**Background**

Grounds crews look after sports fields, parks and housing estates with steep banks, where ordinary robotic mowers spin their wheels and riding mowers tip over. A maker of garden machines, with its own assembly lines and dealer workshops, wants an all-wheel-drive robotic lawn mower that works unattended. It is a premium product: uptime counts before price, but cost is watched. The maker has press, moulding, machining and welding shops, and regular suppliers of castings, forgings, rubber, profiles, electronics and drives.

**Goals**

- Climb 30° banks and mow at 0.5 m/s or more.
- Turn without scuffing the turf.
- Keep every wheel driving when one wheel rides over a 50 mm root.
- Cut at least 180 mm wide, at heights from 35 to 60 mm, set remotely.
- Mow for 2.4 hours at a mean draw of 40 W, then recharge within an hour.
- Keep to a boundary set by satellite positioning, or to a buried wire under trees.
- Let a groundsman change blades on site with one hand tool.

**Constraints**

- 8,000 a year.
- At most 1,050 x 620 x 370 mm, to pass gates and low shrubs, and 20 kg, for one person to lift.
- 18 V supply, as in the maker's other machines; the pack's shape is open.
- The station gives up to 28 V and 7 A through two sprung contacts, and will be drawn to suit the mower.
- Sun, rain, fertiliser and wet clippings; IPX4.
- IEC 60335-2-107: a stop control within easy reach, blades that stop on lifting or tipping, guards that need a tool.

# The design

**What the bank asks**

1. **Drive force.** At the 20 kg limit a 30° bank pulls back with 20 × 9.81 × sin 30° = 98 N. The tyres need a grip of tan 30° = 0.58, even with the whole weight on driven wheels. Carrying is the other load case: a 10 kg front body hangs about 190 mm ahead of its joint, which makes 19 N m.

**Turning four driven wheels on grass**

2. **Two bodies with a joint.** A rigid chassis steers by skidding. At a grip of 0.6 it drags up to 0.6 × 196 = 118 N of lugs sideways and tears the turf. I split the mower: a wide front body carries the cutter, and a small rear body swivels 100° each way under the end of an arm. The wheelbase is 490 mm.

3. **No steering motor.** It would need its own gearbox, and that would take every kick from the ground. One rear wheel at 3 N m already makes 3 / 0.105 × 0.170 = 4.9 N m about the pivot, and two working against each other make 9.7. A 6 N m permanent-magnet brake holds the heading against one wheel and slips before that wheel's 5 N m peak does harm.

4. **Free roll.** The arm rolls on a 16 mm pin in plastic bushes, 10° each way. The rear wheels' middles stand 340 mm apart, so 10° gives 340 × sin 10° = 59 mm. Rubber buffers take the last degrees before the hard stops.

5. **Smaller rear wheels.** The front wheels are 248 mm across, the rear ones 210. The arm passes 251 mm above the ground, so a 248 mm rear wheel would leave 3 mm for its fender.

**One drive for every corner**

6. **Four equal gearmotors.** One motor with shafts would have to drive through both joints. Instead each wheel has a 42 mm brushless unit, 49:1, 3 N m rated and 5 N m peak. Together they push 6 / 0.124 + 6 / 0.105 = 106 N.

7. **Shaft and seal.** Each shaft runs in a sealed 6901 bearing behind a lip seal. With half the mower on one wheel, doubled for a jolt, the stepped 10 mm stub sees 178 N × 17.5 mm / 83 mm³ = 38 MPa. Sideways grip of 0.6 adds 107 N × 124 mm / 83 mm³ = 160 MPa; with the step's notch and the nut's preload on top, the supplier has to confirm the shaft. A sintered hexagon carries the torque into the plastic wheel.

**Cutting on little power**

8. **Swinging blades.** A rigid bar would strike a stone with the whole rotor behind it. Five thin blades swing on a disc, driven directly at 2,500 rpm, and fold back. Their tips run on a 220 mm circle, about 100 mm inside the rear skirt.

9. **Skid plate.** A free-turning aluminium plate under the disc keeps it off the grass. Its 12 mm holes pass the blade screws' 11 mm heads, so the plate stays on when blades are changed.

10. **Height.** A 10 x 1.5 screw lifts the motor cup on two 8 mm rods from 30 to 70 mm. The rods stand beside the screw, so the cup cannot cock. With a lead angle of 3° the thread locks itself and needs no brake. A rolling EPDM diaphragm closes the opening in the tub.

**Power, signals and touch**

11. **Battery at the back.** 2.4 h × 40 W = 96 Wh. An 18 V, 8 Ah pack holds 144 Wh, which leaves a third for ageing and the way home. It lies in the rear tub, near two charging plates on the rear shell, so the 7 A charge never crosses the steering joint.

12. **One loom through the pivot.** The steering shaft is bored 14 mm for a 7 mm loom. Under the shaft the cores lie loose and take the twist. Hard stops at 100° protect them.

13. **Receiver on the pivot.** The antenna stands above the steering axis, the highest place, under a plastic dome. Three coil boards pick up a boundary wire.

14. **Floating shells.** Each shell stands on four rubber posts, and Hall sensors read its shift in a collision. The large stop button lies ahead of the arm. A pressure cord under the arm's handle reports lifting fingers.

**Making 8,000 a year**

- *Moulded ASA*, mostly 3 mm: shells, covers, tubs and lids. It stands sun and rain, and the volume pays for moulds. Walls are drafted, and cored bosses keep sections even.
- *Moulded PA6-GF30*: motor flanges, cup, disc, height frame and other loaded pieces. Bearing seats are bored afterwards.
- *PP-GF30 wheels* with TPE treads moulded on; a hard TPU front bumper.
- *Die-cast A380*: arm, yoke, roll bracket and steering housing, with only their seats and holes machined.
- *Turned*: stainless steering shaft and height screw, aluminium hub and spacers.
- *Stamped*: blades, skid plate, ground plane and charging plates.
- *Shared*: all corners use the same gearmotor, flange, driver and hub cap.
- *Bought*: motors, brake, bearings, seals, battery, switches, sensors and satellite module.
- *Circuit boards*: eleven, of five kinds.

**Assembly and service**

1. Fit diaphragm, height drive and cutter motor in the front tub, then wheel drives and boards. Close the lid on its cord seal.
2. From below, fit hub, disc, skid housing, blades and skid plate; then the front wheels.
3. Bolt on the arm with its roll joint, plug in the loom, and fit front shell and skirt.
4. Screw steering shaft and receiver to the arm.
5. Push the rear lid with its bearings and shell up onto the shaft; fit brake and angle sensor from below.
6. Fill the rear tub, plug it in while it hangs under its lid, and close it with ten screws.

A wheel comes off with one nut under a snap-on cap.

**Check against the brief**

Three changes required below before release are not yet in the model: the control's limits on the swing, the Hall sensors' reading of a lifted shell and rounded rib roots.

- *30° bank:* met for drive force, straight and in wide turns. The 18.1 kg mower needs 89 N of the 106 N rated. The remaining 17 N covers rolling resistance up to about a tenth of the load on the ground; beyond that the motors use their peak. With the rear body swung square it would be missed: its wheels cannot push uphill then, and the front ones peak at 10 / 0.124 = 81 N. So where the tilt sensor reads more than 15°, the control must swing the rear body 30° at most, which keeps 6 / 0.124 + 6 / 0.105 × cos 30° = 98 N, and leave tight turns for gentler ground. At 15° the mower needs 18.1 × 9.81 × sin 15° = 46 N, and the front wheels alone are rated for 48. Rolling resistance of a tenth adds 15 N at 30° and 17 N at 15°; in these turns the motors use their peak for it. Grip on wet grass is to be tested.
- *0.5 m/s:* met, 0.6 m/s, where 3 N m takes 3 × 0.6 / 0.105 = 17 W of a motor's 20 W.
- *Turf:* to be tested.
- *50 mm root:* met straight ahead, missed in tight turns. The roll joint gives the rear wheels 59 mm, but swung by 60° only 59 × cos 60° = 30 mm. The control must therefore turn wide over roots; how wide has to be worked out. The rear wheels also run further in than the front ones, behind the skirt. With its edge 47 mm above the ground, a 50 mm root would strike it first. The edge therefore stands at 60 mm, which leaves 55 mm when the tyres' 5 mm lugs sink into soft turf. How well the skirt then keeps feet and fingers from the blades has to be tested.
- *Cut:* met, 220 mm wide (180 asked) and 30 to 70 mm high (35 to 60 asked), set by a motor over the radio link.
- *2.4 h at 40 W:* the pack's energy suffices; the draw is to be tested, for at its rated torque the cutter alone takes 0.15 N m × 262 rad/s = 39 W.
- *Recharge:* 96 Wh / (7 A × 18 V) = 46 minutes, without the taper at the end; to be tested.
- *Boundary:* both means are built in; accuracy under trees is to be tested.
- *Blade change:* met, with a 3 mm hexagon key.
- *Size:* met, about 930 x 550 x 330 mm (limit 1,050 x 620 x 370).
- *Mass:* reckoned at 18.1 of 20 kg, under a tenth to spare; to be confirmed on the scales.
- *18 V and station:* 18 V met, with 5 × 3.6 V. The mower has no charge regulator, so the station, which is still to be drawn to suit the mower, must stop at 5 × 4.2 = 21 V.
- *Fertiliser:* to be tested, above all on the bare aluminium yoke, hub and skid plate.
- *IPX4 and IEC 60335-2-107:* missed when the mower is lifted by a shell, which the cord does not feel; the rest is to be tested. Before release the Hall sensors must also read each shell's rise on its posts and stop the blades; how far the posts stretch under a lifting hand has to be measured, also at the skirt, where a pull tilts the front shell and hardly raises its magnets.
- *Cost:* not costed.

**Weak spots**

- The hand hole lies behind the centre of mass, so the nose hangs when the mower is carried.
- A new battery means twelve screws, ten of the tub and two of the bracket, and an opened seal.
- Ribs of the tubs, lids, link arm, steering housing, motor cup and blade disc have sharp roots, which raise the stress there; they must be rounded before release.

design.py (build123d, millimetres) builds the pieces and their assembly, and ends with product, the parts list, where each made piece names the folder of its shop programs. Its other words: bodies: what moves as one, the first standing still; joins: how the copies of a body hold; joints: a tree, each at 0 in the pose drawn; stops: copies that meet at the end of a range; couples: gears, screws, belts and cables; followers: pushed along until they touch; rolls: how it runs on the floor; springs: their two ends; cables: drawn only; order: each copy with the way it comes from, and how far; show: about six seconds of the product at work; along: threaded on before the wire is fixed; slings: cloth or cord fast to two bodies; yearly: how many are made in a year; spec: the ratings, loads, sizes and flows of such a product; drives: what moves each axis; tools: tool points with their payload; unit: two parts of one bought reducer or screw. Part 1 of 4:

FILE: design.py
"""All-wheel-drive robotic lawn mower with a jointed rear and a satellite receiver. x to the rear, y to the right, z up; origin under the steering axis."""

import math
from functools import cache

from build123d import *


# Axes
FRONT_AXLE, REAR_AXLE = -500, -10  # x of each axle in its body
STEERED = -20
STEER_LIMIT = 100
ROLL_Z, ROLL_LIMIT = 195, 10
DISC_X = -480  # the blades' tips stay 100 inside the skirt; whether feet and fingers reach them under its edge has to be tested
CUT_WIDTH, CUT_LOW, CUT_HEIGHT, CUT_HIGH = 220, 30, 50, 70

# Mouldings
WALL = 3
DRAFT = 1.5
BLEND, THIN_BLEND, RIM_BLEND = WALL / 2, 1.2, 2  # radius of the inside corners between full walls, between thinner ones, and in a wheel's rim
ROOT = WALL / 4  # radius at the roots of ribs and bosses
SEAM = 0.8  # gap between two panels
INLAY = 2.5  # thickness of the inlaid covers
BOSS, PILOT, CLEAR = 9, 3.3, 4.8  # for 4.2 thread-forming screws
TAP_DRILL = {3: 2.5, 4: 3.3, 5: 4.2}
SMALL_BOSS, SMALL_PILOT, SMALL_CLEAR = 6.5, 2.3, 3.3  # for 2.9 thread-forming screws

# Wheels: radius over the lugs, radius of the cover, depth of its notches, lugs in a row, y of the outer face
FRONT_WHEEL = dict(radius=124, cover=101, notch=17, lugs=20, face=257)
REAR_WHEEL = dict(radius=105, cover=85, notch=11, lugs=16, face=185)
WHEEL_WIDTH, LUG, TREAD = 30, 5, 3
DISH = 14  # the cover's middle lies so far inside the wheel's face
CAP_D, CAP_HEIGHT, CAP_LOBE = 74, 16, 48
CAP_PEG, HUB_SEAT, HEXAGON, WHEEL_WASHER = 39, -16.5, 20, 40

# Front shell: net of its top, from the nose back and from the middle outward
FRONT_TOP = [
    [(-728, 0, 205), (-727, 50, 205), (-723, 86, 205), (-721, 98, 206), (-718, 112, 206), (-703, 162, 207), (-687, 196, 209), (-672, 217, 211), (-656, 234, 213)],
    [(-700, 0, 226), (-699, 50, 226), (-696, 86, 226), (-694, 98, 227), (-692, 112, 228), (-679, 162, 231), (-664, 196, 232), (-651, 219, 232), (-637, 237, 229)],
    [(-645, 0, 239), (-645, 50, 239), (-643, 86, 240), (-642, 98, 246), (-641, 112, 248), (-632, 165, 249), (-621, 202, 256), (-613, 226, 256), (-605, 245, 250)],
    [(-570, 0, 254), (-570, 50, 254), (-570, 88, 253), (-570, 98, 262), (-570, 112, 263), (-570, 172, 261), (-568, 204, 272), (-566, 230, 273), (-564, 251, 266)],
    [(-510, 0, 265), (-510, 50, 265), (-510, 90, 263), (-510, 99, 271), (-510, 112, 272), (-510, 176, 268), (-510, 205, 280), (-510, 233, 281), (-510, 252, 276)],
    [(-450, 0, 274), (-450, 50, 274), (-450, 90, 272), (-450, 99, 278), (-450, 112, 279), (-450, 176, 274), (-450, 205, 282), (-450, 233, 283), (-450, 252, 279)],
    [(-390, 0, 281), (-390, 50, 281), (-390, 90, 279), (-390, 99, 283), (-391, 112, 283), (-399, 172, 280), (-409, 204, 282), (-416, 231, 281), (-423, 251, 278)],
    [(-344, 0, 285), (-344, 50, 285), (-345, 90, 284), (-346, 99, 284), (-348, 114, 284), (-366, 170, 282), (-380, 203, 280), (-392, 227, 278), (-404, 245, 276)],
]
NOSE_WALL = [(9, 10), (18, 25), (22, 35), (33, 42), (35, 70)]  # rings of a wall: so far out, so far down
FENDER_WALL = [(13, 3), (17, 16), (19, 34), (20, 50), (22, 140)]
BACK_WALL = [(13, 0), (18, 13), (26, 33), (27, 42), (30, 140)]
FRONT_WALLS = {0: NOSE_WALL, 7: NOSE_WALL, 9: [(13, 7), (20, 22), (23, 38), (26, 56), (28, 95)], 11: FENDER_WALL, 14: FENDER_WALL,
               15: [(12, 2), (15, 14), (17, 33), (17, 46), (19, 140)], 16: [(13, 0), (16, 13), (21, 33), (22, 42), (25, 140)], 17: BACK_WALL, 23: BACK_WALL}
BUMPER_SEAM = 163
FRONT_ARCH = [(-659, BUMPER_SEAM, 4), (-641, 177, 20), (-622, 204, 60), (-578, 228, 120), (-490, 241, 300), (-419, 246, 30)]
SKIRT_SEAM = [(-395, 219, 2), (-360, 224, 60), (-318, 237, 0), (-280, 249, 0)]
ARM_RECESS = [(-331, 107, 4), (-250, 107, 0)]
FRONT_COVER = [(-692, 95, 200), (-660, 186, 80), (-612, 225, 60), (-532, 228, 10), (-505, 249, 6), (-438, 251, 10), (-420, 230, 20), (-388, 206, 30), (-350, 113, 10), (-349, 97, 3), (-560, 90, 100), (-612, 58, 40)]

# Skirt: rows from the top down, from the middle out to the wheel arch
SKIRT = [
    [(-250, 0, 245), (-252, 48, 245), (-254, 56, 245), (-259, 76, 245), (-266, 87, 245), (-281, 99, 245), (-310, 104, 245), (-319, 106, 245), (-324, 120, 245), (-341, 176, 245), (-363, 226, 245), (-380, 246, 245), (-404, 256, 245)],
    [(-252, 0, 216), (-254, 48, 216), (-256, 56, 216), (-261, 76, 216), (-268, 87, 216), (-283, 98, 216), (-311, 103, 220), (-319, 105, 222), (-324, 119, 221), (-341, 176, 217), (-362, 226, 214), (-379, 245, 214), (-399, 253, 216)],
    [(-253, 0, 206), (-255, 48, 206), (-257, 56, 206), (-262, 76, 206), (-269, 87, 206), (-284, 98, 206), (-314, 102, 212), (-324, 104, 214), (-329, 118, 213), (-345, 174, 209), (-362, 221, 204), (-373, 236, 203), (-380, 241, 203)],
    [(-261, 0, 142), (-263, 46, 142), (-265, 54, 142), (-270, 73, 142), (-277, 86, 142), (-292, 95, 142), (-317, 99, 143), (-327, 101, 144), (-332, 116, 143), (-346, 166, 140), (-356, 204, 138), (-359, 218, 142), (-361, 225, 150)],
    [(-262, 0, 132), (-264, 46, 132), (-266, 54, 132), (-271, 73, 132), (-278, 86, 132), (-293, 95, 132), (-317, 99, 133), (-327, 101, 134), (-332, 116, 133), (-346, 166, 127), (-355, 204, 122), (-357, 217, 121), (-358, 224, 121)],
    [(-260, 0, 129), (-262, 47, 129), (-263, 55, 129), (-267, 77, 129), (-273, 92, 129), (-285, 107, 129), (-304, 118, 129), (-315, 126, 129), (-321, 140, 127), (-336, 176, 122), (-351, 207, 118), (-356, 219, 117), (-359, 225, 117)],
    [(-258, 0, 124), (-259, 48, 124), (-259, 56, 124), (-262, 82, 123), (-266, 102, 122), (-273, 126, 120), (-281, 146, 118), (-290, 163, 116), (-302, 181, 114), (-321, 203, 111), (-344, 223, 108), (-356, 229, 107), (-363, 231, 106)],
    [(-257, 0, 114), (-258, 49, 114), (-258, 57, 114), (-261, 83, 113), (-265, 103, 112), (-272, 127, 110), (-280, 147, 108), (-289, 164, 106), (-301, 182, 104), (-320, 204, 101), (-344, 224, 98), (-357, 230, 97), (-367, 232, 96)],
    [(-261, 0, 89), (-262, 52, 89), (-262, 59, 89), (-265, 84, 89), (-269, 103, 89), (-276, 126, 88), (-283, 146, 87), (-292, 163, 86), (-303, 180, 85), (-322, 201, 84), (-347, 221, 83), (-362, 227, 82), (-374, 230, 81)],
    [(-262, 0, 84), (-263, 52, 84), (-263, 59, 84), (-266, 84, 84), (-270, 103, 84), (-277, 126, 83), (-284, 146, 82), (-293, 163, 81), (-304, 180, 80), (-323, 201, 79), (-348, 221, 78), (-363, 227, 77), (-376, 230, 76)],
    [(-263, 0, 77), (-264, 54, 77), (-258, 60, 77), (-261, 85, 77), (-266, 105, 77), (-273, 128, 76), (-281, 148, 75), (-290, 165, 74), (-303, 182, 73), (-323, 201, 72), (-349, 220, 71), (-365, 226, 70), (-379, 229, 69)],
    [(-264, 0, 72), (-265, 54, 72), (-258, 60, 72), (-261, 85, 72), (-266, 105, 72), (-273, 128, 71), (-281, 148, 70), (-290, 165, 69), (-303, 182, 68), (-324, 201, 67), (-350, 219, 66), (-366, 225, 65), (-381, 229, 64)],
    [(-267, 0, 46), (-268, 53, 46), (-262, 59, 46), (-265, 85, 46), (-270, 105, 46), (-277, 128, 46), (-285, 148, 46), (-294, 165, 46), (-307, 181, 46), (-328, 198, 46), (-355, 216, 46), (-373, 223, 46), (-389, 227, 46)],
]
TAIL_RIM = 228
SKIRT_EDGE = 60  # a 50 root passes under it, even with the tyres' lugs sunk in
SKIRT_PANEL = [(116, 212, 4), (196, 208, 4), (186, 171, 6), (116, 173, 6)]

# Front bumper: rows from the top down
BUMPER_PLAN = [(-763, 0), (-762, 55), (-755, 112), (-737, 176), (-714, 218), (-692, 243), (-668, 254)]
BUMPER_WALL = 4.5
BUMPER_ROWS = [(165, 0, -9), (150, -1, -2), (126, -2, 6), (118, 2, 8), (104, 2, 10), (96, -2, 10), (78, 0, 8), (64, 12, -6)]  # z, set back, end cut back

# Link arm: x, half width, height of the edge and of the middle
ARM_TOP = [(-323, 98, 282, 284), (-316, 100, 283, 285), (-309, 93, 284, 286), (-296, 78, 286, 288), (-255, 68, 288, 290), (-200, 59, 288, 290), (-140, 54, 286, 288), (-92, 52, 283, 285),
           (-62, 52, 280, 282), (-50, 52, 275, 277), (-37, 53, 253, 254), (-23, 54, 229, 229), (-13, 55, 227, 227), (14, 56, 227, 227), (34, 46, 227, 227), (45, 35, 227, 227)]
ARM_EDGE, PLATFORM_Z, HUMP_Z = 255, 217, 240
HAND_HOLE = [(-252, 55, 6), (-168, 45, 10)]
ARM_COVER, ARM_COVER_SCREWS = [(-311, 72, 4), (-294, 68, 40), (-255, 61.5, 200), (-200, 53.5, 200), (-140, 47.5, 200), (-88, 45, 6)], [(-269, 22, 278), (-119, 19, 276)]

# Receiver
RECEIVER = [(-95, 0, 300), (-88, 57, 22), (-4, 79, 300), (81, 59, 22), (89, 0, 300)]
DOME_TOP = [
    [(-74, 0, 317), (-73, 20, 316), (-71, 35, 314), (-70, 42, 313)],
    [(-60, 0, 322), (-60, 21, 321), (-60, 38, 318), (-60, 46, 315)],
    [(-32, 0, 329), (-32, 24, 328), (-32, 44, 323), (-32, 53, 319)],
    [(0, 0, 333), (0, 25, 332), (0, 46, 326), (0, 56, 322)],
    [(32, 0, 331), (32, 24, 330), (32, 44, 326), (32, 52, 323)],
    [(58, 0, 327), (57, 22, 326), (56, 39, 323), (55, 46, 322)],
    [(68, 0, 324), (67, 21, 324), (65, 36, 322), (63, 43, 321)],
]
RECEIVER_BASE = [(-76, 0, 200), (-72, 46, 20), (-4, 63, 300), (68, 48, 18), (74, 0, 200)]
RECEIVER_FOOT = [(-44, 0, 200), (-42, 50, 12), (-4, 55, 300), (40, 41, 14), (45, 0, 200)]
RECEIVER_SCREW_Z, RECEIVER_SCREW_SEAT = 265, -4.6
RECEIVER_SEAM, TRAY_Z, BASE_FOOT = 299, 275, 228.4
BASE_CREASES = [(244, 18), (264, 4)]  # two creases round the base: height on the axis, degrees up to the front

# Rear body, in its own frame
REAR_TOP = [
    [(-96, 0, 190), (-96, 50, 190), (-99, 90, 190), (-103, 108, 191), (-111, 132, 195), (-118, 156, 197), (-120, 178, 193)],
    [(-72, 0, 198), (-72, 50, 198), (-74, 90, 198), (-76, 108, 202), (-80, 132, 216), (-85, 153, 223), (-86, 176, 216)],
    [(-30, 0, 202), (-30, 50, 202), (-31, 90, 201), (-32, 108, 206), (-33, 132, 229), (-34, 153, 237), (-34, 174, 227)],
    [(22, 0, 203), (22, 50, 202), (20, 90, 201), (19, 108, 206), (18, 132, 229), (16, 153, 235), (14, 174, 225)],
    [(85, 0, 202), (84, 50, 201), (77, 90, 200), (72, 108, 204), (68, 132, 223), (64, 153, 229), (54, 175, 220)],
    [(124, 0, 200), (121, 50, 199), (112, 90, 198), (105, 108, 199), (97, 132, 209), (89, 153, 215), (72, 173, 211)],
    [(143, 0, 199), (140, 50, 198), (130, 90, 197), (123, 108, 196), (111, 133, 197), (98, 153, 200), (78, 170, 200)],
]
REAR_NOSE_WALL = [(11, 5), (17, 16), (21, 30), (23, 60)]
REAR_FENDER_WALL = [(13, 7), (20, 18), (23, 33), (25, 95)]
REAR_BACK_WALL = [(10, 1), (13, 11), (15, 25), (18, 60)]
REAR_CORNER_WALL = [(12, 4), (19, 14), (25, 28), (32, 62)]
REAR_WALLS = {0: REAR_NOSE_WALL, 5: REAR_NOSE_WALL, 7: REAR_FENDER_WALL, 10: REAR_FENDER_WALL, 12: REAR_CORNER_WALL, 13: REAR_CORNER_WALL, 16: REAR_BACK_WALL, 18: REAR_BACK_WALL}
REAR_EDGE, REAR_SEAM = 157, [(167, 150), (160, 170, 4), (0, 174, 2000)]
REAR_ARCH = [(-121, 164, 2), (-106, 184, 40), (-62, 197, 120), (38, 200, 45), (63, 175, 60), (75, REAR_EDGE, 4)]
REAR_COVER = [(-92, 124, 20), (-72, 147, 20), (-48, 154, 4), (-36, 169, 3), (4, 175, 6), (38, 160, 15), (88, 146, 40), (121, 113, 10), (116, 90, 6), (40, 86, 60), (-20, 70, 30), (-60, 36, 30)]
CHARGE_X, CHARGE_TOP, CHARGE_SLOPE = 109, 217, 4  # middle of the block for the charging plates, degrees down to the rear
CHARGE_HALF, CHARGE_BEVEL, CHARGE_PLATE = 33, 40, (70, 14, 15, 1)  # the plate: length, top, side, thickness
CHARGE_FRONT, CHARGE_BOW = -39, 180  # the block's front and its radius in plan: its corners clear the arm at full lock
CHARGE_RAIL = (-34, 36, 51, 11)  # the rail under each plate's edge: from, to, how far out, how far down
NECK_GAP, NECK_COLLAR = 5, 205  # round the steering neck: room for the shell's shift, top of its collar
REAR_BUMPER_PLAN = [(158, 0), (156, 42), (154, 52), (152, 60), (150, 68), (141, 104), (127, 142), (119, 157), (109, 165)]
REAR_BAND = [(167, 0), (165, 42), (163, 52), (162, 60), (160, 68), (151, 106), (135, 150), (123, 172), (108, 180)]
REAR_BAND_STEP = 3  # the band's top is so much higher in its middle

# Where the shells are held: x, y and the height of the seat, all
FRONT_COVER_SCREWS = [(-665, 0, 222), (-620, 185, 241), (-530, 116, 257), (-470, 215, 269), (-382, 121, 271)]
REAR_COVER_SCREWS = [(-78, 45, 184), (-15, 112, 198), (72, 134, 204)]
FRONT_BUMPER_SCREWS = [(-734, 45, 161), (-698, 190, 161)]
SKIRT_SCREWS, SKIRT_GUSSET = [(-376, 150, 224), (-402, 205, 216)], 55
REAR_BUMPER_SCREWS = [(139, 62, 168), (113, 134, 167)]
FRONT_POSTS, REAR_POSTS = [(-630, 125), (-455, 150)], [(-52, 116), (42, 116)]
POST_HEIGHT, POST_NECK, POST_SPIGOT = 44, 19, (7, 2.5)
COLLISION_SENSOR, REAR_COLLISION_SENSOR, MAGNET_LIFT = (-572, 140), (82, 0), 10  # the shells' magnets, so far above their lids
SONAR, LAMP, SENSOR_Z = (-755, 112), (-740, 172), 138  # x and y of their faces in the bumper

# Controls in the console
STOP_BUTTON = [(-424, 52, 14), (-354, 62, 6)]
STOP_X, STOP_FLOOR, STOP_TRAVEL, STOP_ROCK = -388, 258, 2.5, 4.5  # pressed at an edge, that edge sinks by up to STOP_ROCK
STOP_STEMS = [(STOP_X + a * 22, b * 36) for a in (-1, 1) for b in (1, -1)]
STOP_SPRING_SEAT, STOP_SPRING = 275, dict(wire=0.8, outer=12, active_coils=4, free_length=21)
START_BUTTON, STATUS_LAMP, LAMP_HOLE = (-462, 0, 266), (-500, 0, 260), 12.2

# Tubs and lids
FRONT_TUB = dict(plan=[(-700, 100, 40), (-620, 200, 40), (-445, 200, 30), (-362, 70, 15), (-292, 70, 14)], floor=93, rim=165, axle=FRONT_AXLE, wheel=FRONT_WHEEL,
                 lugs=[(-711, 50), (-668.5, 157), (-575, 211), (-458, 211), (-395.5, 143.5)], bolts=[(-343, 81), (-308, 81)], lug_hole=PILOT, bolt_hole=7.3, lug_depth=14)
REAR_TUB = dict(plan=[(-98, 105, 20), (-66, 128, 20), (48, 128, 20), (122, 82, 16)], floor=74, rim=146, axle=REAR_AXLE, wheel=REAR_WHEEL,
                lugs=[(-109, 55), (-56, 139), (36, 139), (94, 112), (133, 30)], bolts=[], lug_hole=CLEAR, lug_depth=12)
CORD, DOME_CORD, SQUEEZED = 4, 2.5, 0.7  # sponge cords, and what is left of their height
FRONT_DECK, FRONT_DECK_Z = [(-686, 95, 30), (-613, 186, 30), (-453, 186, 20), (-378, 68, 10)], 178
FRONT_DOME, FRONT_DOME_Z = [(-530, 60, 20), (-495, 98, 20), (-398, 92, 15), (-360, 46, 15)], 226
REAR_DOME, REAR_DOME_Z = [(-56, 40, 20), (-25, 74, 20), (112, 72, 14)], 184
REAR_DECK_Z = REAR_TUB["rim"] + WALL
MAGNET_Z, REAR_MAGNET_Z = FRONT_DECK_Z + MAGNET_LIFT, REAR_DOME_Z + MAGNET_LIFT
LOOM_SOCKET, SHELL_SOCKET, SOCKET_BACK, SOCKET_NOSE, PLUG_TOP = (-318, -48), (-575, -70), 14, 14, 32  # sealed M16 sockets in the front lid
MAIN_SWITCH = (68, 91, 80)  # sunk in the rear tub's floor
LOOM_CLIP, CLIP_SCREW, CLIP_BAND = (34, 82, 141), 11.5, 1.2  # under the rear lid
FRONT_VENT, REAR_VENT, SERVICE_PLUG = (-640, 0), (20, -56), (-610, 130)

# Boards: length, width and the spacing of their holes
PCB = 1.6
MAIN_BOARD, DRIVE_BOARD, POWER_BOARD = (80, 150, 70, 140), (54, 170, 44, 160), (40, 160, 30, 150)
LOOP_BOARD, HALL_BOARD, HALL_HOLES = (26, 64, 0, 56), (30, 32), [(-8, -12), (-8, 12)]
MAIN_AT, FRONT_DRIVE_AT, REAR_DRIVE_AT, POWER_AT = (-645, 0, 106), (-571, 0, 106), (-62, 0, 87), (34, 36, 87)
LOOP_AT, REAR_LOOP_AT, ANGLE_AT = (-565, 140, 106), (34, -87, 87), (-32, 0, 144)
BOARD_PROPS = {DRIVE_BOARD: (0,), POWER_BOARD: (-25, 25)}  # along the middle of the long boards, under their plugs
MAIN_SOCKETS = dict(loom=(33, -34), signals=(25, -34), drive=(30, -10), cutter=(30, 16), height=(30, 42), stop=(-14, -68), panel=(3, -68), bumper=(18, -68), loop_left=(-32, -50), loop_right=(-32, 50),
                    collision_left=(-32, -34), collision_right=(-32, 34))
DRIVE_SOCKETS = dict(left=(8, -72), right=(8, 72), bus=(-18, 0), brake=(19, -14), angle=(19, 14))
POWER_SOCKETS = dict(battery=(0, -64), loom=(0, 73), signals=(0, 65), drive=(-12, 44), charge_left=(13, -16), charge_right=(13, -5), switch=(15, 56), collision=(15, 10), loop=(0, -75))
LOOP_SOCKET, HALL_SOCKET = (0, -18), (-8, 0)
BATTERY, BATTERY_X, BATTERY_PAD, BATTERY_SCREW = (48, 112, 76), 83, 3, 70  # 5S2P pack of 21700 cells

# Wheel drives, measured from the wheel's outer face
PORT_FACE, PORT_BORE, PORT_SCREWS, FLANGE, FLANGE_THICK = -44, 47, 48, 60, 4.2
GEARBOX_FACE, GEARBOX_LENGTH, WHEEL_MOTOR_LENGTH, GEARMOTOR_D, GEARBOX_SCREWS = -52, 42, 58, 42, 17.5
WHEEL_SHAFT, DRIVER_FOOT, DRIVER_COLLAR, WHEEL_RATIO = 12, -32.5, 16, 49
DRIVER_BORE, WHEEL_FLATS, WHEEL_THREAD = 10, 8, 8  # the shaft steps down to the driver's bore; that shoulder bears the nut's 6 N m with 90 MPa

# Cutter, measured up from the blades
BLADES, BLADE, BLADE_HOLE, BLADE_BORE, BLADE_SCREW_R = 5, (35, 18, 0.6), 8, 6.2, 83
DISC_R, DISC_CROWN, DISC_SCREW_R, SKID_SCREW_R, SKID_R = 96, 21, 16, 18, 98
SPINDLE, CUP_D, CUP_FOOT, CUP_TOP, CUP_EAR, GUARD_SCREW_R = 12, 74, 36, 118, 88, 30
CUTTER_MOTOR, CUTTER_MOTOR_SCREW_R = (50, 62), 16

# Height drive, in plan from the disc's axis with x to the front
GUIDES, GUIDE_D, GUIDE_FOOT, GUIDE_LENGTH = [(-58, 32), (-58, -32)], 8, 102, 100  # the rods stand beside the screw, so that the cup can't cock
FRAME_Z, PILLAR, BRIDGE_Z = 108, (-80, 38), 192
FRAME_SCREW_R, FRAME_SCREW_ANGLES = 66, (30, 64, 116, 166)  # each side, close round the bellows' bead and clear of drive board, guides and screw; their bosses centre the bellows
BELLOWS_HOLE, BELLOWS_WALL, BEAD, BEAD_GAP = 105, 1.2, 2.8, 2
INNER_BEAD_R, OUTER_BEAD_R = 35.2, 57.8  # the beads are round, so that they seal under a light clamp
END_PLAY = 0.5
SCREW_X, SCREW_D, SCREW_PITCH = -66, 10, 1.5
GEAR_MODULE, GEAR_TEETH, PINION_TEETH, GEAR_Z, GEAR_WIDTH, PINION_HUB = 1, 36, 18, 199, 6, 4.5
HEIGHT_MOTOR_X = SCREW_X - GEAR_MODULE * (GEAR_TEETH + PINION_TEETH) / 2

# Roll joint
ROLL_X, ROLL_PIN, ROLL_HUB, ROLL_EAR = -309, 16, 45, 6.15
ROLL_BUFFER_Y, ROLL_WING = 24, 5
HARD_STOP = 9  # over the buffers' seats; the yoke squeezes a buffer and meets the hard stops at the end of its range
YOKE_TOP, YOKE_SCREWS = 266, [(-315, 36), (-296, 36)]
GRIP = [(-315, 99, 3), (-304, 98, 10), (-282, 81, 30), (-250, 75, 100), (-200, 67, 200), (-140, 61, 200), (-84, 58, 4)]
GRIP_PAN, GRIP_SCREWS = 248, [(-300, 70, 250.5), (-120, 34, ARM_EDGE)]
LIFT_LINE, LIFT_END, LIFT_CORD = [(-260, 67, 2), (-200, 59, 200), (-156, 53, 20)], -226, (5, 4)  # a U under the grip, round the hand hole

# Steering joint
STEER_SHAFT, STEER_BORE, STEER_FLANGE, STEER_SCREW_R = 20, 14, 44, 16.5
LOOM_D, BORE_CHAMFER = 7, 0.8
STEER_FOOT, LOWER_BEARING, UPPER_BEARING, NECK_TOP, STEER_SEAT = 138, 170, 202, 222, 234
NECK_SCREW_R, NECK_R, BRAKE_SCREW_R, STOP_LUG = 38, 45, 24.5, 6
BASE_SCREW, DOME_SCREWS, GROUND_PLANE_Z = (36, 14), [(-38, 32), (46, 32)], 300
RTK_MODULE, RTK_AT, RTK_Z, RECEIVER_LEAD = (56, 60, 48, 52), (8, 0), 285, (-32, 4)
RECEIVER_LEADS, SHELL_LEADS = [(1.7, 0, 4), (-2.6, 0, 2.5)], [(-2.4, 0, 3), (1.2, 2.1, 3), (1.2, -2.1, 3)]  # cables in a grommet and on a plug: x, y, diameter
CREST_SCREW, CREST_PAD = (-72, 28), (278.2, 282.7)
CHARGE_STUDS, CHARGE_Y, CHARGE_LEAD, CHARGE_GROMMET = 22, 25, (92, 25), 16  # the grommet's hole lets the lead's plug through


def polar(r, angle):
    return r * math.cos(math.radians(angle)), r * math.sin(math.radians(angle))


def slope(angle):
    return math.tan(math.radians(angle))


def both(half):
    """An outline from its right half."""
    return [*half, *[(p[0], -p[1], *p[2:]) for p in reversed(half) if p[1]]]


def facing(half):
    """An end view (y, z, radius) from its right half."""
    return [*half, *[(-p[0], *p[1:]) for p in reversed(half) if p[0]]]


def paired(spots):
    """Each spot and its mirror image on the left."""
    return [(p[0], side * p[1], *p[2:]) for p in spots for side in ((1, -1) if p[1] else (1,))]


def oblong(x0, x1, y0, y1, radius=0):
    return [(x0, y0, radius), (x1, y0, radius), (x1, y1, radius), (x0, y1, radius)]


def outline(corners, grow=0, z=0):
    """A closed line through corners (x, y, radius), moved outward by grow."""
    spots = [Vector(c[0], c[1], z) for c in corners]
    count = len(spots)
    sense = math.copysign(1, sum(spots[k - 1].cross(spots[k]).Z for k in range(count)))
    bends = []
    for k, spot in enumerate(spots):
        before, after = spot - spots[k - 1], spots[(k + 1) % count] - spot
        a, b = before.normalized(), after.normalized()
        turn = math.atan2(a.cross(b).Z, a.dot(b))
        half = abs(math.tan(turn / 2))
        radius = min(corners[k][2], 0.48 * min(before.length, after.length) / half) if len(corners[k]) > 2 and half > 1e-6 else 0
        radius = radius and max(radius + grow * sense * math.copysign(1, turn), 0.3)
        tip = spot + (a + b).cross(Vector(0, 0, sense)) * (grow / (1 + a.dot(b)))
        middle = tip + (b - a).normalized() * radius * (1 / math.cos(turn / 2) - 1) if radius else None
        bends.append((tip - a * radius * half, middle, tip + b * radius * half))
    edges = []
    for k, (start, middle, end) in enumerate(bends):
        edges.append(Edge.make_line(bends[k - 1][2], start))
        if middle is not None:
            edges.append(Edge.make_three_point_arc(start, middle, end))
    return Wire(edges)


def tilted(wire, rise):
    """A level outline, sheared so that it climbs toward the front."""
    return Wire([edge.transform_geometry(Matrix([[1, 0, 0, 0], [0, 1, 0, 0], [-slope(rise), 0, 1, 0]])) for edge in wire.edges()])


def stack(corners, levels):
    """An outline carried through levels (z, grow)."""
    return Solid.make_loft([outline(corners, grow, z) for z, grow in levels], ruled=True)


def prism(corners, z0, z1, grow=0, draft=0):
    """An outline from z0 to z1; with draft it narrows toward z1."""
    if draft:
        return stack(corners, [(z0, grow), (z1, grow - abs(z1 - z0) * slope(draft))])
    return Solid.extrude(Face(outline(corners, grow, z0)), (0, 0, z1 - z0))


def across(corners, y0, y1, grow=0):
    """A side view (x, z, radius) from y0 to y1."""
    return Plane.XZ * prism(corners, -y0, -y1, grow)


def along(corners, x0, x1, grow=0, draft=0):
    """An end view (y, z, radius) from x0 to x1."""
    return Plane.YZ * prism(corners, x0, x1, grow, draft)


def turned(profile):
    """A half section (r, z, radius) turned about z."""
    return Solid.revolve(Plane.XZ * Face(outline(profile)), 360, Axis.Z)


def peg(x, y, d, z0, z1, draft=0):
    """A round of diameter d at z0; with draft it narrows toward z1."""
    plane = Plane((x, y, z0), x_dir=(1, 0, 0), z_dir=(0, 0, z1 - z0))
    if draft:
        return Solid.make_cone(d / 2, d / 2 - abs(z1 - z0) * slope(draft), abs(z1 - z0), plane)
    return Solid.make_cylinder(d / 2, abs(z1 - z0), plane)


def rib(a, b, z0, z1, thick=2, draft=0.6):
    """A rib from a to b in plan, rooted at z0."""
    length, angle = math.dist(a, b), math.degrees(math.atan2(b[1] - a[1], b[0] - a[0]))
    return Pos(*a) * Rot(0, 0, angle) * prism(oblong(0, length, -thick / 2, thick / 2), z0, z1, draft=draft)


def around(shape, count, start=0):
    return [Rot(0, 0, start + 360 * k / count) * shape for k in range(count)]


def creases(shape, where, least=45, inside=False):
    """The edges at which two faces meet at an angle of least or more, and whose middles pass the test where; with inside, only the inside corners."""
    meeting = {}
    for face in shape.faces():
        for edge in face.edges():
            meeting.setdefault(edge, []).append(face)
    normals = {edge: [face.normal_at(edge @ 0.5) for face in faces] for edge, faces in meeting.items() if len(faces) == 2 and where(edge @ 0.5)}
    return [edge for edge, (a, b) in normals.items() if a.get_angle(b) > least and not (inside and a.cross(b).dot(edge % 0.5) > 0)]


def roots(shape, where=lambda p: True):
    return creases(shape, where, 55, inside=True)


def beside(spots, reach):
    return lambda p: any(math.dist((p.X, p.Y), spot[:2]) < reach for spot in spots)


def blended(shape, radius, where, least=45):
    """A solid with those creases rounded."""
    return shape.solid().fillet(radius, creases(shape, where, least))


def level(*heights):
    return lambda p: any(abs(p.Z - z) < 0.01 for z in heights)


def aside(p, corners, grow=0):
    """How far a point lies from an outline, in plan."""
    return outline(corners, grow, p.Z).distance_to(p)


class Skin:
    """A styled surface, smoothed from the right half of a net of points. walls hangs rings (out, down) from the net's rim, at stations counted from the nose."""

    def __init__(self, rows, walls=None):
        n, m = len(rows) - 1, len(rows[0]) - 1
        self.points = {(i, side * j): Vector(x, side * y, z) for i, row in enumerate(rows) for j, (x, y, z) in enumerate(row) for side in (1, -1)}
        self.quads = [((i, j), (i + 1, j), (i + 1, j + 1), (i, j + 1)) for i in range(n) for j in range(-m, m)]
        if walls:
            self.hang(walls, [(0, j) for j in range(m)] + [(i, m) for i in range(n)] + [(n, j) for j in range(m, -1, -1)])
        sides = {(q[k - 1], q[k]) for q in self.quads for k in range(4)}
        self.rim = {a: b for a, b in sides if (b, a) not in sides}
        normals = dict.fromkeys(self.points, Vector())
        for quad, p in zip(self.quads, self.patches(self.points)):
            for key, (i, j, di, dj) in zip(quad, ((0, 0, 1, 1), (3, 0, -1, 1), (3, 3, -1, -1), (0, 3, 1, -1))):
                normals[key] += (p[i + di][j] - p[i][j]).cross(p[i][j + dj] - p[i][j]).normalized() * (di * dj)
        normals = {key: v.normalized() for key, v in normals.items()}
        smooth = {key: p[i][j] for quad, p in zip(self.quads, self.patches(normals)) for key, (i, j) in zip(quad, ((0, 0), (3, 0), (3, 3), (0, 3)))}
        self.normals = {key: v / v.dot(smooth[key]) for key, v in normals.items()}

    def hang(self, walls, half):
        loop = half + [(i, -j) for i, j in half[-2:0:-1]]
        for k, key in enumerate(loop):
            station = min(k, len(loop) - k)
            a, b = max(s for s in walls if s <= station), min(s for s in walls if s >= station)
            t = (station - a) / max(b - a, 1)
            here, following = self.points[key], loop[(k + 1) % len(loop)]
            way = (self.points[following] - here).normalized() + (here - self.points[loop[k - 1]]).normalized()
            out = Vector(-way.Y, way.X, 0).normalized()
            for r, (p, q) in enumerate(zip(walls[a], walls[b])):
                self.points[(*key, r)] = here + out * (p[0] + (q[0] - p[0]) * t) - Vector(0, 0, p[1] + (q[1] - p[1]) * t)
                above = (r - 1,) if r else ()
                self.quads.append(((*key, *above), (*following, *above), (*following, r), (*key, r)))

    def patches(self, points):
        """The 4 x 4 poles of one cubic patch for each mesh of the net."""
        back = {b: a for a, b in self.rim.items()}
        meshes = {key: sum(key in q for q in self.quads) for key in points}
        inner, at_side, at_corner = {}, {}, {}
        for quad in self.quads:
            for k, key in enumerate(quad):
                n = 4 if key in back else meshes[key]
                inner[quad, key] = pole = (points[key] * n + (points[quad[k - 1]] + points[quad[k - 3]]) * 2 + points[quad[k - 2]]) / (n + 5)
                at_corner[key] = at_corner.get(key, Vector()) + pole / n
                for other in (quad[k - 1], quad[k - 3]):
                    at_side[key, other] = at_side.get((key, other), Vector()) + pole / 2
        for a, b in self.rim.items():
            at_side[a, b], at_side[b, a] = (points[a] * 2 + points[b]) / 3, (points[b] * 2 + points[a]) / 3
            at_corner[a] = points[a] if meshes[a] == 1 else (points[back[a]] + points[a] * 4 + points[b]) / 6
        return [[[at_corner[a], at_side[a, d], at_side[d, a], at_corner[d]],
                 [at_side[a, b], inner[q, a], inner[q, d], at_side[d, c]],
                 [at_side[b, a], inner[q, b], inner[q, c], at_side[c, d]],
                 [at_corner[b], at_side[b, c], at_side[c, b], at_corner[c]]] for q in self.quads for a, b, c, d in [q]]

    @cache
    def layer(self, top, bottom):
        """The solid between two depths under the surface."""
        outer, inner = (self.patches({key: p - self.normals[key] * depth for key, p in self.points.items()}) for depth in (top, bottom))
        faces = [Face.make_bezier_surface(p) for p in outer + inner]
        for quad, *pair in zip(self.quads, outer, inner):
            borders = [([row[0] for row in p], p[3], [row[3] for row in p], p[0]) for p in pair]
            faces += [Face.make_bezier_surface([borders[0][k], borders[1][k]]) for k in range(4) if self.rim.get(quad[k]) == quad[k - 3]]
        return Solid(Shell(faces))

    def clip(self, shapes, way=(0, 0, 1), depth=WALL / 2):
        """Bosses and ribs that run past the surface along way, ended inside its wall."""
        reach = lambda shape: max(Vector(v).dot(Vector(way)) for v in shape.vertices())
        end = min(map(reach, shapes)) - 0.1
        return [s for s in (Compound(shapes) - self.layer(depth - 0.4, depth)).solids() if reach(s) < end]


def boss(x, y, root, tip, d=BOSS):
    """A drafted boss, d across at its tip."""
    return peg(x, y, d + 2 * abs(tip - root) * slope(0.6), root, tip, 0.6)


def pilot(x, y, mouth, end, d=PILOT):
    return peg(x, y, d, mouth, end, 0.55)


def well(x, y, floor, d, top=300, grow=0):
    """A drafted pocket that is d across at its floor; with grow, the wall round it. A wide one has a rounded floor; a screw's needs all of its floor as a seat."""
    pocket = peg(x, y, d + 2 * grow, floor - grow, top, -1)
    return blended(pocket, THIN_BLEND + grow, level(floor - grow)) if d > 2 * BOSS else pocket


def channel(x, y, top, wall_x, deep, corner=0):
    """A channel that reaches from a panel's wall at wall_x under a boss of the shell."""
    section = [(y + a, top - b, r) for a, b, r in facing([(9, 0, 2 * corner), (9, deep, 0), (7, deep, 0), (7, WALL, corner)])]
    return along(section, x - math.copysign(6, wall_x - x), wall_x, -6 * slope(0.55), -0.55)


def tab(x, y, top, wall_x):
    """A channel with a slot for its screw."""
    way = math.copysign(1, wall_x - x)
    slot = prism([(x - 9 * way, y - CLEAR / 2 - 0.2), (x + 3 * way, y - CLEAR / 2, 2), (x + 3 * way, y + CLEAR / 2, 2), (x - 9 * way, y + CLEAR / 2 + 0.2)], top - 5, top + 2)
    return channel(x, y, top, wall_x, 9) - slot


def gusseted_tab(x, y, top, wall_x):
    """A channel whose flanges deepen toward the wall behind it."""
    return channel(x, y, top, wall_x, SKIRT_GUSSET, BLEND) - across([(x - 10, top - 6), (x + 50, top - SKIRT_GUSSET - 2), (x - 10, top - SKIRT_GUSSET - 2)], y - 12, y + 12)


def hexagon(flats):
    return [polar(flats / math.sqrt(3), 60 * k) for k in range(6)]


def circle_of(r, count, start=0):
    return [polar(r, start + 360 * k / count) for k in range(count)]


def flatted(d, flat, z0, z1, flats=1):
    """A round with one or two flats, flat from its axis."""
    return peg(0, 0, d, z0, z1) & prism(oblong(-d, d, -flat if flats == 2 else -d, flat), z0, z1)


def ring(bore, d, z0, z1):
    return turned(oblong(bore / 2, d / 2, z0, z1))


def board_holes(board, at=(0, 0, 0)):
    return sorted({(at[0] + a * board[2] / 2, at[1] + b * board[3] / 2) for a in (-1, 1) for b in (-1, 1)})


# ---- Front body: shell, cover, skirt, bumper ----

@cache
def front_skin():
    return Skin(FRONT_TOP, FRONT_WALLS)


def recessed(skin, cover):
    """A shell's wall with a sunk floor where its cover lies."""
    wall = skin.layer(0, WALL) - prism(both(cover), 300, 150, SEAM / 2 + 1.6, 0.6)
    return wall + (skin.layer(INLAY + 0.2, INLAY + WALL) & prism(both(cover), 300, 150, WALL + 1.6, 0.6))


def inlay(skin, cover, screws):
    """An orange cover with its bosses."""
    with BuildPart() as panel:
        add(skin.layer(0, INLAY))
        add(prism(both(cover), 300, 150, 1.6 - SEAM / 2, 0.6), mode=Mode.INTERSECT)
        add(skin.clip([boss(x, y, 300, z, SMALL_BOSS - 1) for x, y, z in paired(screws)], depth=INLAY / 2))
        add([pilot(x, y, z, z + 8.5, SMALL_PILOT) for x, y, z in paired(screws)], mode=Mode.SUBTRACT)
    return panel.part


def wells(skin, pockets, depth=INLAY + WALL / 2):
    """The walls of pockets (x, y, floor, d, hole) that hang from a shell, and the rooms and holes in them."""
    walls = skin.clip([well(x, y, floor, d, grow=WALL - 0.5) for x, y, floor, d, _ in pockets], depth=depth)
    return walls, [well(x, y, floor, d) + peg(x, y, hole, floor + 1, floor - 4) if hole else well(x, y, floor, d) for x, y, floor, d, hole in pockets]


def stems(skin, spots):
    """Long screw bosses under a cover, cored from above: their walls, and the rooms and pilot holes in them."""
    walls = skin.clip([turned([(0, z), (BOSS / 2, z), (BOSS / 2 + 0.2, z + 16), (6.3, z + 20), (7.6, 300), (0, 300)]).moved(Pos(x, y)) for x, y, z in spots], depth=INLAY + WALL / 2)
    return walls, [turned([(0, z), (PILOT / 2, z), (PILOT / 2 - 0.15, z + 16), (3.6, z + 20), (4.9, 300), (0, 300)]).moved(Pos(x, y)) for x, y, z in spots]


def shell_pockets(screws, posts, deck):
    """The pockets under a cover: for its screws, and for the heads of the rubber posts on which the shell floats."""
    return [(x, y, z, SMALL_BOSS + 1, SMALL_CLEAR) for x, y, z in paired(screws)] + [(x, y, deck + POST_HEIGHT + WALL - 0.5, POST_NECK + 8, POST_NECK + 0.4) for x, y in paired(posts)]


@cache
def front_shell_moulding():
    skin, pockets = front_skin(), shell_pockets(FRONT_COVER_SCREWS, FRONT_POSTS, FRONT_DECK_Z)
    magnets = [(x, y, MAGNET_Z, 22, 0) for x, y in paired([COLLISION_SENSOR])]
    controls = [(*START_BUTTON, 26, 16.2), (*STATUS_LAMP, 22, 0)]
    drains = [peg(x - d / 2 + 2.5, y, 2.2, floor + 1, floor - 4) for x, y, floor, d, _ in magnets + controls] + [peg(STOP_X - 30, y, 5, STOP_FLOOR + 1, STOP_FLOOR - 4) for y in (-18, 18)]
    walls, rooms = zip(wells(skin, pockets + magnets), wells(skin, controls, WALL / 2), stems(skin, paired(SKIRT_SCREWS)))
    with BuildPart() as shell:
        add(recessed(skin, FRONT_COVER))
        add([across([(-800, 100), (-800, BUMPER_SEAM), *FRONT_ARCH, *SKIRT_SEAM, (-280, 100)], -300, 300), prism(both(ARM_RECESS), 300, 200, draft=-4.5)], mode=Mode.SUBTRACT)  # seams, wheel arches
        bosses = skin.clip([boss(x, y, 300, z, BOSS - 0.5) for x, y, z in paired(FRONT_BUMPER_SCREWS)] + [blended(prism(both(STOP_BUTTON), STOP_FLOOR - WALL, 300, WALL + 0.6, -1), BLEND + WALL, level(STOP_FLOOR - WALL))])
        guides = [boss(x, y, STOP_FLOOR - 1, STOP_FLOOR - 10, 12) for x, y in STOP_STEMS]
        add([*sum(walls, []), *bosses, *guides])
        wide = [pocket for pocket in pockets + magnets + controls if pocket[3] > 2 * BOSS]
        fillet(creases(shell.part, lambda p: any(p.Z > floor + 0.5 and math.dist((p.X, p.Y), (x, y)) < d / 2 + 2 * WALL for x, y, floor, d, _ in wide)), THIN_BLEND)  # where the wells hang from the skin
        fillet(creases(shell.part, lambda p: p.Z > STOP_FLOOR and abs(p.X - STOP_X) < 45 and abs(p.Y) < 70), BLEND)
        fillet(roots(shell.part, beside([*paired(FRONT_COVER_SCREWS + SKIRT_SCREWS + FRONT_BUMPER_SCREWS), *STOP_STEMS], BOSS)), ROOT)
        holes = [pilot(x, y, z, z + (30 if y * y < 100 ** 2 else 33)) for x, y, z in paired(FRONT_BUMPER_SCREWS)]
        holes += [peg(x, y, 7.4, STOP_FLOOR - 11, STOP_FLOOR + 1, -0.6) for x, y in STOP_STEMS] + [peg(STOP_X, 0, 16.2, STOP_FLOOR + 1, STOP_FLOOR - 4)]
        add([*sum(rooms, []), *holes, blended(prism(both(STOP_BUTTON), STOP_FLOOR, 300, 1, -1), BLEND, level(STOP_FLOOR))], mode=Mode.SUBTRACT)
        add(drains, mode=Mode.SUBTRACT)
        add([Pos(x, y) * ring(10.2, 13.4, floor - 0.5, floor + 2) for x, y, floor, *_ in magnets])
    return shell.part


@cache
def make_front_shell():
    x, y, floor = STATUS_LAMP
    with BuildPart() as shell:
        add(front_shell_moulding())
        add(peg(x, y, LAMP_HOLE, floor + 1, floor - 4), mode=Mode.SUBTRACT)
    return shell.part


@cache
def make_front_cover():
    return inlay(front_skin(), FRONT_COVER, FRONT_COVER_SCREWS)


@cache
def make_stop_button():
    skin, foot = front_skin(), STOP_FLOOR + STOP_ROCK
    with BuildPart() as button:
        add(skin.layer(-1, 1.5))
        add(prism(both(STOP_BUTTON), foot, 300, 0, 0.6), mode=Mode.INTERSECT)
        wall = prism(both(STOP_BUTTON), 300, foot, -0.4, 0.6) - prism(both(STOP_BUTTON), foot - 1, 301, -2.3, 1)
        posts = [boss(x, y, 300, STOP_FLOOR - 10, 6.2) for x, y in STOP_STEMS] + [boss(STOP_X, 0, 300, STOP_FLOOR + 5, 6)]
        collars = [peg(x, y, 13.6, 300, STOP_SPRING_SEAT, 0.6) - peg(x, y, 9.4, 301, STOP_FLOOR, -0.6) for x, y in STOP_STEMS]  # seats of the springs
        stop = boss(STOP_X, 0, 300, STOP_FLOOR + STOP_TRAVEL, 23) - peg(STOP_X, 0, 19.2, 301, STOP_FLOOR, -0.6)  # lands round the switch and takes the hand's force
        add(skin.clip([wall, *posts, *collars, stop], depth=0.6))
        fillet(creases(button.part, lambda p: p.Z > STOP_SPRING_SEAT and (aside(p, both(STOP_BUTTON), -2.6) < 0.5 or math.dist((p.X, p.Y), (STOP_X, 0)) < 13)), THIN_BLEND)
        add([pilot(x, y, STOP_FLOOR - 10, STOP_FLOOR + 14, SMALL_PILOT) for x, y in STOP_STEMS] + [pilot(STOP_X, 0, STOP_FLOOR + 5, 279, 3)], mode=Mode.SUBTRACT)
    return button.part


@cache
def skirt_moulding():
    skin = Skin(SKIRT)
    panels = [along([(side * y, z, r) for y, z, r in SKIRT_PANEL], -300, -370, draft=3) for side in (1, -1)]
    with BuildPart() as skirt:
        add(skin.layer(0, WALL))
        add(across([(-420, 300), (-420, SKIRT_SEAM[0][1]), *SKIRT_SEAM, (-280, 300)], -300, 300, SEAM), mode=Mode.SUBTRACT)
        add(Plane.YZ * Solid.make_loft([outline(facing([(y, 300), (y, TAIL_RIM + rise, 4)]), z=x) for x, y, rise in ((-200, 114.5, 0), (-340, 104.5, 1.5))], ruled=True), mode=Mode.SUBTRACT)  # opening for the roll joint
        add(prism(oblong(-420, -200, -300, 300), 20, SKIRT_EDGE), mode=Mode.SUBTRACT)
        add(skin.clip([gusseted_tab(x, y, z, -310) for x, y, z in paired(SKIRT_SCREWS)], (1, 0, 0), 2))
        fillet(roots(skirt.part, lambda p: p.Z > 150 and abs(p.Y) > 130), ROOT)
        add(skin.layer(-1, 1.2) & Compound(panels), mode=Mode.SUBTRACT)
    return skirt.part


@cache
def make_skirt():
    with BuildPart() as skirt:
        add(skirt_moulding())
        add([peg(x, y, CLEAR, z + 1, z - WALL - 1) for x, y, z in paired(SKIRT_SCREWS)], mode=Mode.SUBTRACT)  # closed holes: the guard comes off only with a tool
    return skirt.part


@cache
def make_front_bumper():
    last = len(BUMPER_PLAN) - 1
    skin = Skin([[(x + back - cut * (k == last), y - back * y / 500 - 0.45 * cut * (k == last), z) for k, (x, y) in enumerate(BUMPER_PLAN)] for z, back, cut in reversed(BUMPER_ROWS)])
    with BuildPart() as bumper:
        add(skin.layer(0, BUMPER_WALL))
        add(prism(oblong(-800, -600, -300, 300), BUMPER_SEAM - SEAM, 200), mode=Mode.SUBTRACT)
        add(skin.clip([tab(x, y, z, -780) for x, y, z in paired(FRONT_BUMPER_SCREWS)], (-1, 0, 0)))
        for x, y in paired([SONAR, LAMP]):  # sockets for the ultrasonic transducers and the lamps
            socket = Pos(x, y, SENSOR_Z) * Rot(0, -90, 0)
            add(socket * peg(0, 0, 28, -20, 0, 3) - skin.layer(WALL / 2, 24))
            add(socket * (peg(0, 0, 22.6, -22, -WALL, 3) + peg(0, 0, 16.2, -5, 1) + peg(0, 0, 20, 0, 8, -3)), mode=Mode.SUBTRACT)
    return bumper.part


# ---- Link arm and receiver ----

def arm_rows():
    return [[(x + max(x - 25, 0) * 0.6 * (1 - f * f) + max(-305 - x, 0) * 0.3 * f ** 4, half * f, middle + (edge - middle) * f * f) for f in (0, 0.45, 0.85, 1)] for x, half, edge, middle in ARM_TOP]


@cache
def arm_skin():
    nose, beam, platform = [(3, 0), (3.5, 6), (4, 18), (4.3, 24), (5.5, 80)], [(3, 0), (5, 6), (9, 19), (9.5, 25), (11, 85)], [(3, 0), (5, 2), (6, 5), (6.5, 9), (7, 22)]
    return Skin(arm_rows(), {0: nose, 2: nose, 4: beam, 12: beam, 14: platform, 21: platform})


@cache
def deck_skin():
    """The top of the arm's beam, where its cover lies."""
    return Skin([[(x, y * 1.1, z) for x, y, z in row] for row in arm_rows()[:9]])


def hump(grow):
    """The raised middle of the platform, over the steering shaft."""
    top = HUMP_Z + grow
    cone = turned([(0, 224.5 + 2 * grow), (59.5 + 0.6 * grow, 224.5 + 2 * grow), (50 + 0.6 * grow, top, 2), (0, top)])
    return cone & along(facing([(35 + grow, 216), (29 + grow, HUMP_Z + 3)]), -34 + grow, 70)


def arm_stops():
    """The two lugs that the neck's lug meets at the ends of the steering range."""
    return [Rot(0, 0, side * STEER_LIMIT) * prism(oblong(NECK_R - 8, NECK_R + 1, side * STOP_LUG / 2, side * (STOP_LUG / 2 + 7), 1), PLATFORM_Z + 0.5, 300, draft=-0.6) for side in (1, -1)]

@cache
def arm_casting():
    skin = arm_skin()
    ribs = [rib((x, -half), (x, half), 300, 275, 3.4, 1) for x, half in ((-283, 76), (-140, 55), (-98, 53))] + [rib((a, 0), (b, 0), 300, 276, 3.4, 1) for a, b in ((-322, -254), (-166, -72))]
    bosses = [peg(x, y, 11.5, 300, YOKE_TOP, 1) for x, y in paired(YOKE_SCREWS)] + [boss(x, y, 300, z, 6.2) for x, y, z in paired(GRIP_SCREWS)]
    with BuildPart() as arm:
        add(skin.layer(0, WALL))
        add((hump(0) - skin.layer(1.5, 8)).solids().sort_by(SortBy.VOLUME)[-1])
        add(hump(-3.5), mode=Mode.SUBTRACT)
        add(across([(-350, 150), (-350, 284), (-329, 275, 2), (-317, ARM_EDGE, 3), (-73, ARM_EDGE, 12), (-53, PLATFORM_Z, 3), (90, PLATFORM_Z), (90, 150)], -150, 150), mode=Mode.SUBTRACT)
        add(prism(oblong(-335, -315, -43, 43), YOKE_TOP + 1, ARM_EDGE, draft=-5), mode=Mode.SUBTRACT)  # notch in the nose's lip for the yoke's flange
        add(skin.clip([prism(both(HAND_HOLE), 300, ARM_EDGE, 4.4, 1).fuse(*ribs, *bosses), *arm_stops()]))
        walls, rooms = wells(deck_skin(), [(x, y, z, SMALL_BOSS + 1, SMALL_CLEAR) for x, y, z in paired(ARM_COVER_SCREWS)])
        add([deck_skin().layer(1, INLAY + WALL) & prism(both(ARM_COVER), 300, 270, WALL + 0.8, -1), *walls])
        add([deck_skin().layer(-2, INLAY + 0.2) & prism(both(ARM_COVER), 300, 270, 0.9, 2), *rooms], mode=Mode.SUBTRACT)  # recess for the cover
        add([peg(0, 0, STEER_FLANGE + 3, HUMP_Z - 2, STEER_SEAT, 5), *[peg(x, y, 11, HUMP_Z - 2, HUMP_Z - 11, 2) for x, y in paired([BASE_SCREW])]])  # seats
        add([peg(x, y, 10, sum(CREST_PAD) / 2, z, 3) for x, y in paired([CREST_SCREW]) for z in CREST_PAD])  # pads under the receiver's front
        add([prism(both(HAND_HOLE), 300, ARM_EDGE - 1, 0.6, 1.5), prism(oblong(-50, -35, -9, 9, 6), 240, 290, draft=1), prism(oblong(-43, -28, -9.3, 9.3, 2), 247, 290, draft=-2)], mode=Mode.SUBTRACT)  # hand hole, way for the loom
        cored = [peg(x, y, 3.8, YOKE_TOP, YOKE_TOP + 13, 1.5) for x, y in paired(YOKE_SCREWS)] + [peg(x, y, 3.6, HUMP_Z - 11, HUMP_Z + 1, 1.5) for x, y in paired([BASE_SCREW])]
        add([*cored, peg(0, 0, STEER_SHAFT - 1, STEER_SEAT, HUMP_Z + 1, 2)], mode=Mode.SUBTRACT)
    return arm.part


def tapped(x, y, d, mouth, depth, drilled):
    """A blind thread with its drilled lead; depth and drilled count along z from the mouth."""
    return peg(x, y, d, mouth, mouth + depth) + peg(x, y, TAP_DRILL[d], mouth, mouth + drilled)


@cache
def make_link_arm():
    holes = [tapped(x, y, 5, YOKE_TOP, 11.5, 14) for x, y in paired(YOKE_SCREWS)] + [tapped(x, y, 3, z, 7, 9) for x, y, z in paired(GRIP_SCREWS)]
    holes += [peg(x, y, 5.5, STEER_SEAT, HUMP_Z) for x, y in circle_of(STEER_SCREW_R, 4, 45)] + [peg(x, y, 5, HUMP_Z - 11, HUMP_Z) for x, y in paired([BASE_SCREW])]
    holes += [peg(x, y, CLEAR, *CREST_PAD) for x, y in paired([CREST_SCREW])]
    with BuildPart() as arm:
        add(arm_casting())
        add([*holes, peg(0, 0, STEER_SHAFT, STEER_SEAT, HUMP_Z)], mode=Mode.SUBTRACT)
    return arm.part


@cache
def make_arm_cover():
    """Lies flush in the arm's top and lines its hand hole."""
    skin, screws = deck_skin(), paired(ARM_COVER_SCREWS)
    with BuildPart() as cover:
        add(skin.layer(0, INLAY))
        add(prism(both(ARM_COVER), 300, 270, 0.4, 2), mode=Mode.INTERSECT)
        add(skin.clip([prism(both(HAND_HOLE), 300, ARM_EDGE + SEAM, 0.3, 1.5), *[boss(x, y, 300, z, SMALL_BOSS - 1) for x, y, z in screws]], depth=INLAY / 2))
        fillet(roots(cover.part, lambda p: aside(p, both(HAND_HOLE)) < 1), INLAY / 4)
        add([prism(both(HAND_HOLE), 300, ARM_EDGE - 1, -1.7, 1.5), *[pilot(x, y, z, z + 7.5, SMALL_PILOT) for x, y, z in screws]], mode=Mode.SUBTRACT)
    return cover.part


def lift_band(grow, z0, z1, draft=0):
    """The lift cord's U, wider all round by grow at z0."""
    line, half = both(LIFT_LINE), LIFT_CORD[0] / 2 + grow
    return (prism(line, z0, z1, half, draft) - prism(line, z0, z1, -half, -draft)) & prism(oblong(LIFT_END - grow, -100, -90, 90), z0, z1, draft=draft)


@cache
def make_arm_grip():
    def pan(grow):
        side = [(-330, GRIP_PAN - grow), (-275, GRIP_PAN - grow, 30), (-232, ARM_EDGE - 2.5 - grow, 60), (-70, ARM_EDGE - 2.5 - grow), (-70, 270), (-330, 270)]
        return prism(both(GRIP), ARM_EDGE - 0.5 * grow, GRIP_PAN - 1, grow, 8) & across(side, -120, 120)
    with BuildPart() as grip:
        add(pan(0))
        add(pan(-2.5) & prism(oblong(-330, -238, -120, 120), 240, 270), mode=Mode.SUBTRACT)
        add([prism(both(HAND_HOLE), 240, 260, -2.6, 1), prism(oblong(-330, ROLL_X + 24, -46, 46, 3), 240, 260, draft=1)], mode=Mode.SUBTRACT)
        add(prism(oblong(-290, -258, -69, -54, 6), 240, 260, draft=1), mode=Mode.SUBTRACT)  # way for the loom
        add(lift_band(2.2, ARM_EDGE - 1, ARM_EDGE + 2, 2))
        add(lift_band(0.4, ARM_EDGE - 3, ARM_EDGE, 2), mode=Mode.SUBTRACT)  # groove, out of which the cord stands 1.5 into the lifting fingers
        add(Pos(LIFT_LINE[-1][0], 0) * prism(oblong(-2.4, 2.4, -4, 4, 1), ARM_EDGE - 1, ARM_EDGE + 3, draft=2), mode=Mode.SUBTRACT)  # way for its plug
        add([peg(x, y, 3.4, 240, 260) for x, y, _ in paired(GRIP_SCREWS)], mode=Mode.SUBTRACT)
    return grip.part


@cache
def dome_skin():
    wall = lambda high: [(4, 1.5), (9, high * 0.5), (14.5, high), (15.5, high + 9)]
    return Skin(DOME_TOP, {0: wall(12), 3: wall(8), 6: wall(17), 9: wall(16), 12: wall(19)})


@cache
def make_receiver_dome():
    plan, skin = both(RECEIVER), dome_skin()
    with BuildPart() as dome:
        add(skin.layer(0, 2.4))
        add(prism(oblong(-120, 120, -100, 100), 280, RECEIVER_SEAM + 2), mode=Mode.SUBTRACT)
        lip = stack(plan, [(RECEIVER_SEAM + z, grow) for z, grow in ((0, 0), (3.2, -0.2), (4.2, -1.2), (4.35, -9))])
        backing = prism(plan, RECEIVER_SEAM + 1, RECEIVER_SEAM + 20, -5.4)  # runs the lip's inner face up into the wall
        mouth = prism(plan, RECEIVER_SEAM - 1, RECEIVER_SEAM + 21, -8, 2)
        add([lip - mouth, *skin.clip([backing - mouth], depth=1.2)])
        add(skin.clip([boss(x, y, 345, GROUND_PLANE_Z + 0.8, SMALL_BOSS - 0.5) for x, y in paired(DOME_SCREWS)], depth=1.2))
        add([pilot(x, y, GROUND_PLANE_Z + 0.8, GROUND_PLANE_Z + 17, SMALL_PILOT) for x, y in paired(DOME_SCREWS)], mode=Mode.SUBTRACT)
    return dome.part


def receiver_screw_place():
    """On the back of the base, z pointing out."""
    return Pos(RECEIVER_BASE[-1][0], 0, RECEIVER_SCREW_Z) * Rot(0, 90, 0)


def crest(grow):
    """The room that the arm's top takes under the receiver's front."""
    return across([(-110, 255), (-110, 288), (-60, 283.5, 12), (-44, 271), (-44, 255)], -90, 90, grow)


@cache
def tray_blank():
    plan, rim, floor, groove = both(RECEIVER), RECEIVER_SEAM - 0.4, TRAY_Z + 2.5, RECEIVER_SEAM - SQUEEZED * DOME_CORD
    with BuildPart() as tray:
        add(blended(stack(plan, [(TRAY_Z, -12.5), (TRAY_Z + 3, -10), (288, -7), (292, -6), (293, -1.5), (294.5, -0.3), (rim, 0)]), THIN_BLEND, level(292)) - crest(0))
        room = stack(plan, [(floor, -14), (floor + 2, -12.3), (294, -8.4), (RECEIVER_SEAM, -8)]) - crest(2.5)
        add(blended(room, THIN_BLEND, lambda p: p.Z < 290, 55), mode=Mode.SUBTRACT)
        add(prism(plan, rim + 1, groove, -2.4, 2) - prism(plan, rim + 1, groove, -5.8, -2), mode=Mode.SUBTRACT)  # groove for the seal
        add(prism(both(RECEIVER_BASE), TRAY_Z + 1, TRAY_Z - 5, -3.7, 10) - prism(both(RECEIVER_BASE), TRAY_Z + 1, TRAY_Z - 5, -7, -1) - [prism(gap, 265, 280, draft=1) for gap in (oblong(-90, -30, -90, 90), oblong(55, 90, -13, 13))])  # spigot
        fillet(creases(tray.part, lambda p: level(TRAY_Z)(p) and aside(p, both(RECEIVER_BASE), -5.4) < 2 and p.X > -31), 1)  # clears the base's rim
        add([prism(oblong(x - 4.3, x, -7, 7, 1), TRAY_Z + 1, RECEIVER_SCREW_Z - 5, draft=0.6) for x in (RECEIVER_BASE[-1][0] - 7.7, RECEIVER_BASE[-1][0] - 13.6)])  # tongues for the screw
        add([boss(x, y, floor - 1, GROUND_PLANE_Z, 11.5) for x, y in paired(DOME_SCREWS)] + [boss(x, y, floor - 1, RTK_Z, SMALL_BOSS) for x, y in board_holes(RTK_MODULE, RTK_AT)])
        fillet(creases(tray.part, lambda p: level(floor)(p) and beside(paired(DOME_SCREWS) + board_holes(RTK_MODULE, RTK_AT), 6.5)(p)), THIN_BLEND)
        add([peg(x, y, 7, TRAY_Z, GROUND_PLANE_Z - 2.5, 0.6) + peg(x, y, SMALL_CLEAR, GROUND_PLANE_Z - 3, GROUND_PLANE_Z) for x, y in paired(DOME_SCREWS)], mode=Mode.SUBTRACT)
        add([pilot(x, y, RTK_Z, RTK_Z - 8.5, SMALL_PILOT) for x, y in board_holes(RTK_MODULE, RTK_AT)] + [peg(*RECEIVER_LEAD, 12, TRAY_Z, floor)], mode=Mode.SUBTRACT)
        add([boss(x, y, CREST_PAD[1] + 4, z) for x, y in paired([CREST_SCREW]) for z in (CREST_PAD[1], CREST_PAD[1] + 15)])  # blind bosses
        add([pilot(x, y, CREST_PAD[1], CREST_PAD[1] + 12.8) for x, y in paired([CREST_SCREW])], mode=Mode.SUBTRACT)
    return tray.part


@cache
def make_receiver_tray():
    with BuildPart() as tray:
        add(tray_blank())
        add(receiver_screw_place() * peg(0, 0, PILOT, 0, -19), mode=Mode.SUBTRACT)
    return tray.part


def saddle(grow):
    """The room that the arm's ramp and hump take under the receiver."""
    ramp = across([(-110, 200), (-110, 290), (-53, 281), (-15, BASE_FOOT), (80, BASE_FOOT), (80, 200)], -90, 90, grow)
    return ramp + along(facing([(35.9, 215), (30.3, HUMP_Z, 1)]), -60, 90, grow)
